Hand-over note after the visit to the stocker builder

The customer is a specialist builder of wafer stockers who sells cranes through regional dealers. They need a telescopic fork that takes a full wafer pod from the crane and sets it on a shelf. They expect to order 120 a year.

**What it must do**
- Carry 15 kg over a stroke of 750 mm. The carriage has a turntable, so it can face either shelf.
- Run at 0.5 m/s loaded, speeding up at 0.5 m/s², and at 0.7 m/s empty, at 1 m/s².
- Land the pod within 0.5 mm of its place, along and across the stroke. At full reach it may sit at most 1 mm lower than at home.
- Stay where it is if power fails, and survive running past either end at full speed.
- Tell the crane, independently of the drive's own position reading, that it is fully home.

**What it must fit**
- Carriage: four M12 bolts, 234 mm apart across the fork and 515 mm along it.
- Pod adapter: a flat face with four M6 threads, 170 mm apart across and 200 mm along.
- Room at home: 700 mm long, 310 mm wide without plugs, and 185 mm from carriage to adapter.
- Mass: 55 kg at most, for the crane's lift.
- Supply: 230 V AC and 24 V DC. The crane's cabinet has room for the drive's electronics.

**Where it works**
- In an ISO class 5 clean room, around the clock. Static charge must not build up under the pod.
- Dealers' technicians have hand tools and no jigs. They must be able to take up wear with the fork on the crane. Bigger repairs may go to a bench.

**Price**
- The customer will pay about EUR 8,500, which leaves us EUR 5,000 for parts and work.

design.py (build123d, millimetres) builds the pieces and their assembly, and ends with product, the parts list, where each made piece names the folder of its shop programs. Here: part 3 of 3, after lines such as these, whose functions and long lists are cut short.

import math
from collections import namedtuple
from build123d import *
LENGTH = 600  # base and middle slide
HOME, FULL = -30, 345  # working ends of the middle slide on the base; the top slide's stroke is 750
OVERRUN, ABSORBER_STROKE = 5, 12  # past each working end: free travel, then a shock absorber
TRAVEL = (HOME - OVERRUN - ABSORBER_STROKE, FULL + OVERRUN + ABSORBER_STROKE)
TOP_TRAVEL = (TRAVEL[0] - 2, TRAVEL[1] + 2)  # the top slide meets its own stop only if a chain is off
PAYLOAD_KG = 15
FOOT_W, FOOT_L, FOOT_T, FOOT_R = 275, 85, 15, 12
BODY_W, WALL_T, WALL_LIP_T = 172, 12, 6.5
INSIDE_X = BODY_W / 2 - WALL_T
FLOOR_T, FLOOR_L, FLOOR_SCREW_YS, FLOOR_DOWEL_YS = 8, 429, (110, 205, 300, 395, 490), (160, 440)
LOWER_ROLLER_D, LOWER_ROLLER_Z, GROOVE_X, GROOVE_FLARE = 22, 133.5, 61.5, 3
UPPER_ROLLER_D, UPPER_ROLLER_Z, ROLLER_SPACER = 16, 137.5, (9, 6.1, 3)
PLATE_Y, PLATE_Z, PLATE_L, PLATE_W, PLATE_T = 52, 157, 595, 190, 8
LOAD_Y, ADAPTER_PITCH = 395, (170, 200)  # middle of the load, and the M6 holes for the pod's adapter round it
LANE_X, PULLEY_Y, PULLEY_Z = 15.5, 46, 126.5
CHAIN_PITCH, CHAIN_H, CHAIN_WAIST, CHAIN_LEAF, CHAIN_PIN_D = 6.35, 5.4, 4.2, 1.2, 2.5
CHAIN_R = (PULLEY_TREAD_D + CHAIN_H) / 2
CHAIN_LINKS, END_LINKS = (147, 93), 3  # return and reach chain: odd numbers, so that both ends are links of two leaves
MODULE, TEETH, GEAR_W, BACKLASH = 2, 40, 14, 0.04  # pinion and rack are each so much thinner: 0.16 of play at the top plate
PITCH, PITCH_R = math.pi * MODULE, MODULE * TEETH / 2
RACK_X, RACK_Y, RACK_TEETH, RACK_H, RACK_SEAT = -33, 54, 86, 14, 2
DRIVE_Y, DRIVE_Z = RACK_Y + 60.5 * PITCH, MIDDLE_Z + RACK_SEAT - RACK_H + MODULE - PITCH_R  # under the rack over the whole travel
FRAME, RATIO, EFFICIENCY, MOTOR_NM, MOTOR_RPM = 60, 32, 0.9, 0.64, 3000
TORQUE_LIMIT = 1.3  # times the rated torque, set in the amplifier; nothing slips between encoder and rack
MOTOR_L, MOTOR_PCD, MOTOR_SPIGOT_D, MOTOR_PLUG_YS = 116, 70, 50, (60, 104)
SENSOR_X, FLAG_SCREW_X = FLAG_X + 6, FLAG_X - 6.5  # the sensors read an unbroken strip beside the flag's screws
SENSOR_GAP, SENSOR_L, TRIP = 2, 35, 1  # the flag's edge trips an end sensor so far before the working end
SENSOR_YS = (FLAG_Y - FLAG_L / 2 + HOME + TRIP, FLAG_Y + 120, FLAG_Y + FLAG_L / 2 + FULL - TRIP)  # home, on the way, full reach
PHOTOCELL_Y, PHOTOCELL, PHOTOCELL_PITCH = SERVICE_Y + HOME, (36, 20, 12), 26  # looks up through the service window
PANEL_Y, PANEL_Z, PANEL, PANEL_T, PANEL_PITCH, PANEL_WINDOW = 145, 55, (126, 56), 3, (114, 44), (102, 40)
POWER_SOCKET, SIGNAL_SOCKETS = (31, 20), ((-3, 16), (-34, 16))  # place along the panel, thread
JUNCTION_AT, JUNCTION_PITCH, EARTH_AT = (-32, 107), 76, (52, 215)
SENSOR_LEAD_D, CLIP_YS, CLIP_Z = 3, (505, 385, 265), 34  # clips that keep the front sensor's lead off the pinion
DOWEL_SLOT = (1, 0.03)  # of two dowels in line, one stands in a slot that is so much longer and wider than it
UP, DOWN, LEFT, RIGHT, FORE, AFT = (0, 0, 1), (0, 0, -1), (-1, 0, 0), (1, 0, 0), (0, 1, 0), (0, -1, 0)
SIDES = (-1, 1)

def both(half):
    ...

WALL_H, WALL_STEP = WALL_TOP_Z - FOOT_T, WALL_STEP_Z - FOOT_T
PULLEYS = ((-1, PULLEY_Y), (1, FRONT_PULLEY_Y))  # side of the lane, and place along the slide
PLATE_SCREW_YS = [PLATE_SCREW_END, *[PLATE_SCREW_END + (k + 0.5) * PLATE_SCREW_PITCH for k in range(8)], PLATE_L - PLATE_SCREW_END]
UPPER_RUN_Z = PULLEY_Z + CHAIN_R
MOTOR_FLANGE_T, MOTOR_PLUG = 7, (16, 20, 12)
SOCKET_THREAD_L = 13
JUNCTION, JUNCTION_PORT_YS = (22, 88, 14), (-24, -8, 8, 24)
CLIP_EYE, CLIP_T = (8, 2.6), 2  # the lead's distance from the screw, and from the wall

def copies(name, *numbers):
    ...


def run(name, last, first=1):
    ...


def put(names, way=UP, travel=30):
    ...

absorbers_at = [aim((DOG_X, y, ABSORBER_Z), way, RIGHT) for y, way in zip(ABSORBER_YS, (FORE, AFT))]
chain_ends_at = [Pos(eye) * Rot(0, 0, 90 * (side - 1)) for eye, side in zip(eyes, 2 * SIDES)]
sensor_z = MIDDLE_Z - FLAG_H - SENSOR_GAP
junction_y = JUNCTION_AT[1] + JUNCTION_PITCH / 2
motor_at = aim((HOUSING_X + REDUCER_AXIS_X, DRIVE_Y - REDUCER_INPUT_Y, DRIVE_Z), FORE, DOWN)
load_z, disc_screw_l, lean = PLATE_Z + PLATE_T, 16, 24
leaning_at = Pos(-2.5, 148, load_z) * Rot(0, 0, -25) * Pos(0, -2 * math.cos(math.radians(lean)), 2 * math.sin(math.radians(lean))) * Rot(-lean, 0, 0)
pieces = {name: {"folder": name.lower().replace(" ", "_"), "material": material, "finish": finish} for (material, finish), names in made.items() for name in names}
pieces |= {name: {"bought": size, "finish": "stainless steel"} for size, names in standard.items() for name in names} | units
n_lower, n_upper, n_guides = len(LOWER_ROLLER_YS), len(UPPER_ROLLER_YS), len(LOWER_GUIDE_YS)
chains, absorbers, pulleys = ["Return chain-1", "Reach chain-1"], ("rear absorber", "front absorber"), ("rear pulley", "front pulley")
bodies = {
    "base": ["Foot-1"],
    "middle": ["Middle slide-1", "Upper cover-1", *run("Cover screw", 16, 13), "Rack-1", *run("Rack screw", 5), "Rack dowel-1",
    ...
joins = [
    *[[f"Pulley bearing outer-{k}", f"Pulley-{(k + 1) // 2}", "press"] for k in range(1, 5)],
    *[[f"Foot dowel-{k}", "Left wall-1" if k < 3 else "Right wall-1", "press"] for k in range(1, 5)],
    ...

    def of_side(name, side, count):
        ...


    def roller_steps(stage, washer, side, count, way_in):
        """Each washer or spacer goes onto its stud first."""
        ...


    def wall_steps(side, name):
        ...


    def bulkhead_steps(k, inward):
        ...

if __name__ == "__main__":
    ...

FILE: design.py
    def frame_steps(side):
        """A wall is bolted to the bulkheads."""
        return [put(of_side(name, side, 2), (side, 0, 0), 35) for name in ("Bulkhead washer", "Bulkhead bolt", "Bulkhead screw")]

    def bracket_steps(k, side):
        """The pin is the pilot for both spacers and the second bearing."""
        inward, outward = (-side, 0, 0), (side, 0, 0)
        bearing = lambda n: [f"Pulley bearing inner-{n}", f"Pulley bearing outer-{n}"]
        return [{"group": f"bracket {k}", "steps": [
            put(f"Pulley-{k}"), put(bearing(2 * k - 1), outward, 10), put(f"Pulley pin-{k}", outward, 35), put(f"Pulley spacer-{2 * k - 1}", inward, 30), put(bearing(2 * k), inward, 30),
            put(f"Pulley spacer-{2 * k}", inward, 25), put(f"Pulley bracket-{k}", inward, 25), put(f"Pulley clip-{k}", UP, 15)]}, put(f"@bracket {k}", UP, 50)]

    def trough_steps(side):
        """The studs are screwed into their trapped nuts from outside, by the sockets in their tips."""
        outward = (side, 0, 0)
        lowered = lambda clear: {"path": [(-side * clear, 0, 0), (0, 0, 40)]}
        return [put(of_side("Upper roller nut", side, n_upper), outward, 25), *roller_steps("Upper", "Roller spacer", side, n_upper, lowered(15)),
                put(of_side("Upper guide screw", side, 2 * n_guides), outward, 50), {"put": run("Guide block", 4 * n_guides, 2 * n_guides + 1)[n_guides * (side > 0):][:n_guides], **lowered(6)}]

    def tie_steps(k, side):
        toward = (0, side, 0)
        return [{"group": f"tie {k}", "steps": [put(f"Chain tie-{k}"), put(f"Tension screw-{k}", (0, -side, 0), 45), put(f"Tension nut-{k}", toward, 30),
                                                put(f"Tension nut-{k + 2}", toward, 15), put(f"Chain clevis-{k}", toward, 15)]}, put(f"@tie {k}", UP, 35)]

    order = [
        put(run("Foot", 2)),
        {"group": "left wall", "steps": [
            *wall_steps(-1, "Left wall-1"), put(run("Floor dowel", 2), DOWN, 15), put(run("Sensor holder", 3), RIGHT), put(run("Holder screw", 6), RIGHT, 30),
            put(run("Sensor nut", 3), UP, 8), {"put": run("Sensor", 3), "from": DOWN, "travel": 90}, put(run("Sensor nut", 6, 4), DOWN, 65),
            put(run("Cable clip", len(CLIP_YS)), RIGHT, 10), put(run("Clip screw", len(CLIP_YS)), RIGHT, 15)]},
        put("@left wall", UP, 20), put(copies("Foot screw", 1, 2, 5, 6), DOWN),
        *bulkhead_steps(1, FORE), *bulkhead_steps(2, AFT), *frame_steps(-1),
        {"group": "right wall", "steps": [
            *wall_steps(1, "Right wall-1"),
            {"group": "panel", "steps": [put("Socket panel-1"), put(["Power socket-1", "Encoder socket-1", "Sensor socket-1"], RIGHT, 20), put(["Power socket nut-1", *run("Signal socket nut", 2)], LEFT, 15)]},
            put("@panel", RIGHT, 20), put(run("Panel screw", 4), RIGHT, 15)]},
        # The right wall comes down clear of the bulkheads and slides in along the feet's slots; it is screwed to the feet last.
        {"put": ["@right wall"], "path": [(0.4 * DOWEL_SLOT[0], 0, 0), (0, 0, WALL_STEP + 20)]}, *frame_steps(1), put(copies("Foot screw", 3, 4, 7, 8), DOWN),
        {"group": "middle slide", "steps": [
            put("Middle slide-1"), put("Rack dowel-1", DOWN, 15), put("Rack-1", DOWN, 20), put(run("Rack screw", 5), UP, 55), put(run("Bracket dowel", 2), UP, 45),
            *trough_steps(-1), *trough_steps(1), *bracket_steps(1, -1), *bracket_steps(2, 1), put(run("Bracket screw", 4), UP, 50),
            {"group": "top stop", "steps": [put("Top stop-1"), put("Buffer-1", FORE, 15), put("Buffer-2", AFT, 15)]}, put("@top stop", UP, 40), put(run("Stop screw", 2), DOWN, 35)]},
        put("@middle slide", FORE, LENGTH + 10),
        put("Dog dowel-1", DOWN, 120), put("Stop dog-1", DOWN, 120), put("Flag-1", DOWN, 120), put(run("Dog screw", 2), DOWN, 120), put(run("Flag screw", 2), DOWN, 120),
        {"group": "drive", "steps": [
            put("Gear housing-1"), put(run("Housing dowel", 2), DOWN, 15),
            {"group": "gearmotor", "steps": [put(["Reducer case-1", "Reducer output-1", "Reducer input-1"]), put("Key-1", UP, 30), put(["Motor case-1", "Motor rotor-1"], AFT, 40), put(run("Motor screw", 4), AFT, 130), put("Clamp screw-1", LEFT, 45)]},
            put("@gearmotor", RIGHT, 45), put(run("Reducer screw", 4), LEFT, 35), put("Pinion-1", LEFT, 35), put("Clamp disc-1", LEFT, 10), put("Shaft screw-1", LEFT, 20),
            put("Base anchor-1", UP, 20), put(run("Anchor screw", 2), UP, 35),
            put("Mesh shim-1", DOWN, 15), put("Floor plate-1", DOWN, 20), put(run("Housing screw", 4), DOWN), put(["Junction box-1", "Photocell-1", "Earth lug-1"], UP, 90), put("Earth washer-1", UP, 90),
            put([*run("Junction screw", 2), *run("Photocell screw", 2), "Earth screw-1"], UP, 90)]},
        # The drive goes up onto its two dowels, with the anchor in a window of the trough and the mesh in view through the hatch.
        put("@drive", DOWN, 125), put(run("Floor screw", 2 * len(FLOOR_SCREW_YS)), DOWN), put("Hatch cover-1", LEFT, 10), put(run("Hatch screw", 4), LEFT, 15),
        put(run("Top rail", 2), FORE, LENGTH),
        *tie_steps(1, -1), *tie_steps(2, 1), put(run("Tie screw", 8), UP, 20),
        # Each chain is led round its pulley and along its groove, and its ends are laid in their forks; then pins and clips go in, in the open trough.
        {"put": chains + run("Chain end", 4), "in_place": "threaded"},
        *[{"put": [f"Chain pin-{k}"], "path": [(-side * 11, 0, 0), (0, 0, 50)]} for k, side in enumerate(2 * SIDES, 1)], put(run("Chain clip", 4), UP, 50),
        put(run("Plate dowel", 4), UP, 15), {"group": "plate", "steps": [put("Top plate-1"), put("Reflector-1", DOWN, 10)]}, put("@plate", UP, 15),
        put(run("Plate screw", 2 * len(PLATE_SCREW_YS)), UP, 20),
        put(["Rear cover-1", "Upper cover-1"], AFT, 10), put(run("Cover screw", 6) + run("Cover screw", 16, 13), AFT, 15),
        {"put": ["Front cover-1"], "from": FORE, "travel": 60}, put(run("Cover screw", 12, 7), FORE, 60),
        {"group": "left disc", "steps": [put("Clamp disc-2"), put("Disc screw-1", DOWN, 20)]}, put("@left disc", UP, 10),
        {"group": "right disc", "steps": [put("Clamp disc-3"), put("Disc screw-2", tuple(leaning_at.z_axis.direction), 20)]}, put("@right disc", UP, 10),
    ]

    # ---- Chains and leads ----
    def chain_line(side, y, ends_at):
        """A chain's centre line, from its end links on the base anchor round its pulley to those on the clevis."""
        x, toward, away = side * LANE_X, (0, side, 0), (0, -side, 0)
        lower, upper = (tuple((place * Pos(Y=END_LINKS * CHAIN_PITCH)).position) for place in ends_at)
        return {"d": CHAIN_WAIST - 0.2, "finish": "stainless steel", "through": [
            ["base", lower, toward], ["middle", (x, y, PULLEY_Z - CHAIN_R), toward],
            ["middle", (x, y + side * CHAIN_R, PULLEY_Z), UP], ["middle", (x, y, UPPER_RUN_Z), away], ["top", upper, away]]}

    def lead(d, finish, *through):
        return {"d": d, "finish": finish, "through": [["base", point, way] for point, way in through]}

    def reach_to(place, seconds):
        return {"move": {"middle slide": place}, "seconds": seconds}

    socket_x = BODY_W / 2 + PANEL_T - SOCKET_THREAD_L
    socket_ys = [PANEL_Y + place for place, _ in (POWER_SOCKET, *SIGNAL_SOCKETS)]
    plugs = [tuple((motor_at * Pos(x, FRAME / 2 + MOTOR_PLUG[2] / 2, -y - MOTOR_PLUG[1] / 2)).position) for x, y in zip(both(9), MOTOR_PLUG_YS)]
    port_z, sensor_tail = FOOT_T + JUNCTION[2] + 14, sensor_z - SENSOR_L
    ports = [(JUNCTION_AT[0], junction_y + y, port_z) for y in JUNCTION_PORT_YS]
    rated_n = EFFICIENCY * MOTOR_NM * RATIO * 1000 / PITCH_R

    product = {
        "name": "Telescopic fork for wafer handling",
        "yearly": 120,
        "pieces": pieces,
        "bodies": bodies,
        "joins": joins,
        "joints": [
            {"name": "middle slide", "type": "slide", "on": "base", "moves": "middle", "at": (0, LENGTH / 2, LOWER_ROLLER_Z), "axis": FORE, "range": TRAVEL},
            {"name": "top slide", "type": "slide", "on": "middle", "moves": "top", "at": (0, LENGTH / 2, UPPER_ROLLER_Z), "axis": FORE, "range": TOP_TRAVEL},
            {"name": "pinion", "type": "hinge", "on": "base", "moves": "pinion", "at": (RACK_X, DRIVE_Y, DRIVE_Z), "axis": LEFT},
            {"name": "rotor", "type": "hinge", "on": "base", "moves": "rotor", "at": tuple(motor_at.position), "axis": FORE},
            *[{"name": name, "type": "hinge", "on": "middle", "moves": name, "at": (side * LANE_X, y, PULLEY_Z), "axis": LEFT} for name, (side, y) in zip(pulleys, PULLEYS)],
            *[{"name": name, "type": "slide", "on": "base", "moves": name, "at": tuple(place.position), "axis": tuple(place.z_axis.direction), "range": (-ABSORBER_STROKE, 0)}
              for name, place in zip(absorbers, absorbers_at)],
            *[{"name": name, "type": "slide", "on": "top", "moves": name, "at": tuple(leaning_at.position), "axis": tuple(leaning_at.z_axis.direction), "range": (0, 30), "loose": True, **after}
              for name, after in (("loose screw", {}), ("loose disc", {"after": {"loose screw": 30}}))],
        ],
        "stops": [*[{"joint": "middle slide", "at": at, "between": ["Stop dog-1", f"Shock absorber-{k}"]} for k, at in enumerate(TRAVEL, 1)],
                  *[{"joint": "top slide", "at": at, "between": [f"Chain tie-{k}", f"Buffer-{k}"]} for k, at in enumerate(TOP_TRAVEL, 1)]],
        "followers": [{"joint": name, "between": [f"Absorber rod-{k}", "Stop dog-1"], "toward": 1} for k, name in enumerate(absorbers, 1)],
        # The power runs from rotor to pinion to rack; the couples lead back from the slide.
        "couples": [
            {"follows": "pinion", "drive": "middle slide", "ratio": math.degrees(1 / PITCH_R), "between": ["Pinion-1", "Rack-1"]},
            {"follows": "rotor", "drive": "pinion", "ratio": RATIO, "between": ["Reducer input-1", "Reducer output-1"], "unit": True},
            # Two leaf chains pull the top slide, one each way, and turn the pulleys.
            {"follows": "top slide", "drive": "middle slide", "ratio": 1, "cable": True},
            *[{"follows": name, "drive": "middle slide", "ratio": math.degrees(1 / CHAIN_R), "cable": True} for name in pulleys],
        ],
        "drives": [{"joint": "middle slide", "by": ["Motor case-1", "Motor rotor-1"], "rated": round(rated_n, -1), "peak": round(TORQUE_LIMIT * rated_n, -1),
                    "speed": round(MOTOR_RPM / 60 / RATIO * TEETH * PITCH, -1), "brake": True}],
        "tools": [{"on": "Top plate-1", "at": (0, PLATE_Y + LOAD_Y, load_z), "payload_kg": PAYLOAD_KG}],

        # Supplies, all from the crane's cabinet, which also holds their fuses:
        #   servo amplifier, 3 x 230 V, 1.6 A rated, limited to 2.1 A: power socket (28 A), orange lead 4 x 0.75 mm2, motor
        #   amplifier's brake output, 24 V 0.3 A: power socket, two more cores of the orange lead, holding brake
        #   amplifier's encoder input, 5 V 0.2 A and serial data: encoder socket, green lead, absolute encoder
        #   controller's inputs, 24 V 4 x 20 mA: sensor socket, grey trunk, junction box
        #   protective earth: power socket, green and yellow lead, lug on the floor plate
        #.
        # Its emergency stop ramps the motor down, then takes the amplifier's torque off on two channels and lets the brake drop.
        # An open stocker door does the same; the fork then only creeps, at 0.05 m/s and half the rated torque, while a button is held.
        "cables": [
            *[chain_line(side, y, chain_ends_at[k::2]) for k, (side, y) in enumerate(PULLEYS)],
            lead(7, "orange plastic", (plugs[0], AFT), ((plugs[0][0], 232, plugs[0][2]), AFT), ((40, socket_ys[0] + 4, PANEL_Z - 2), (1, -0.3, 0.1)), ((socket_x, socket_ys[0], PANEL_Z), RIGHT)),
            lead(6, "green plastic", (plugs[1], AFT), ((plugs[1][0], 195, plugs[1][2]), AFT), ((40, socket_ys[1] + 4, PANEL_Z + 3), (1, -0.3, -0.2)), ((socket_x, socket_ys[1], PANEL_Z), RIGHT)),
            lead(5, "grey plastic", ((JUNCTION_AT[0] + JUNCTION[0] / 2 + 8, junction_y, FOOT_T + JUNCTION[2] / 2), RIGHT), ((30, 128, 38), (1, -0.7, 0.7)), ((socket_x, socket_ys[2], PANEL_Z), RIGHT)),
            lead(3, "yellow plastic", ((socket_x, socket_ys[0], PANEL_Z - 6), LEFT), ((30, 180, 28), (-0.3, 0.6, -0.7)), ((EARTH_AT[0] - 11.3, EARTH_AT[1] - 11.3, FOOT_T + 2), (1, 1, 0))),
            lead(SENSOR_LEAD_D, "black plastic", ((0, PHOTOCELL_Y - PHOTOCELL[1] / 2, FOOT_T + PHOTOCELL[2] / 2), AFT), ((-12, 94, 38), (-0.5, 0, 1)), ((-27, 108, 62), (-0.4, 1, 0)), (ports[0], DOWN)),
            lead(SENSOR_LEAD_D, "black plastic", ((SENSOR_X, SENSOR_YS[0], sensor_tail), DOWN), ((SENSOR_X - 4, SENSOR_YS[0] - 14, 48), AFT), ((-52, 114, 60), (0.6, 0, 0.8)), ((-38, 127, 68), (0.4, 1, -0.3)), (ports[1], DOWN)),
            lead(SENSOR_LEAD_D, "black plastic", ((SENSOR_X, SENSOR_YS[1], sensor_tail), DOWN), ((SENSOR_X + 4, SENSOR_YS[1] - 20, 46), (0.2, -1, 0)), ((-44, 210, 56), (0, -1, 0.2)), ((-38, 168, 68), (0.4, -1, 0)), (ports[2], DOWN)),
            lead(SENSOR_LEAD_D, "black plastic", ((SENSOR_X, SENSOR_YS[2], sensor_tail), DOWN), *[((CLIP_EYE[1] - INSIDE_X, y, CLIP_Z - CLIP_EYE[0]), AFT) for y in (CLIP_YS[0] + 6, CLIP_YS[-1] - 6)],
                 ((JUNCTION_AT[0], 186, 58), AFT), (ports[3], DOWN)),
        ],
        "order": order,
        "show": [reach_to(HOME, 0.7), reach_to(FULL, 2.4), reach_to(FULL, 0.4), reach_to(HOME, 2.4), reach_to(0, 0.6)],
        "carries": [{"on": ["Top plate-1"], "newtons": round(PAYLOAD_KG * 9.81)}],
        "stands": False, "mounted": run("Foot", 2), "part_of": "stocker crane",
        "spec": {"grams": 47000},
    }
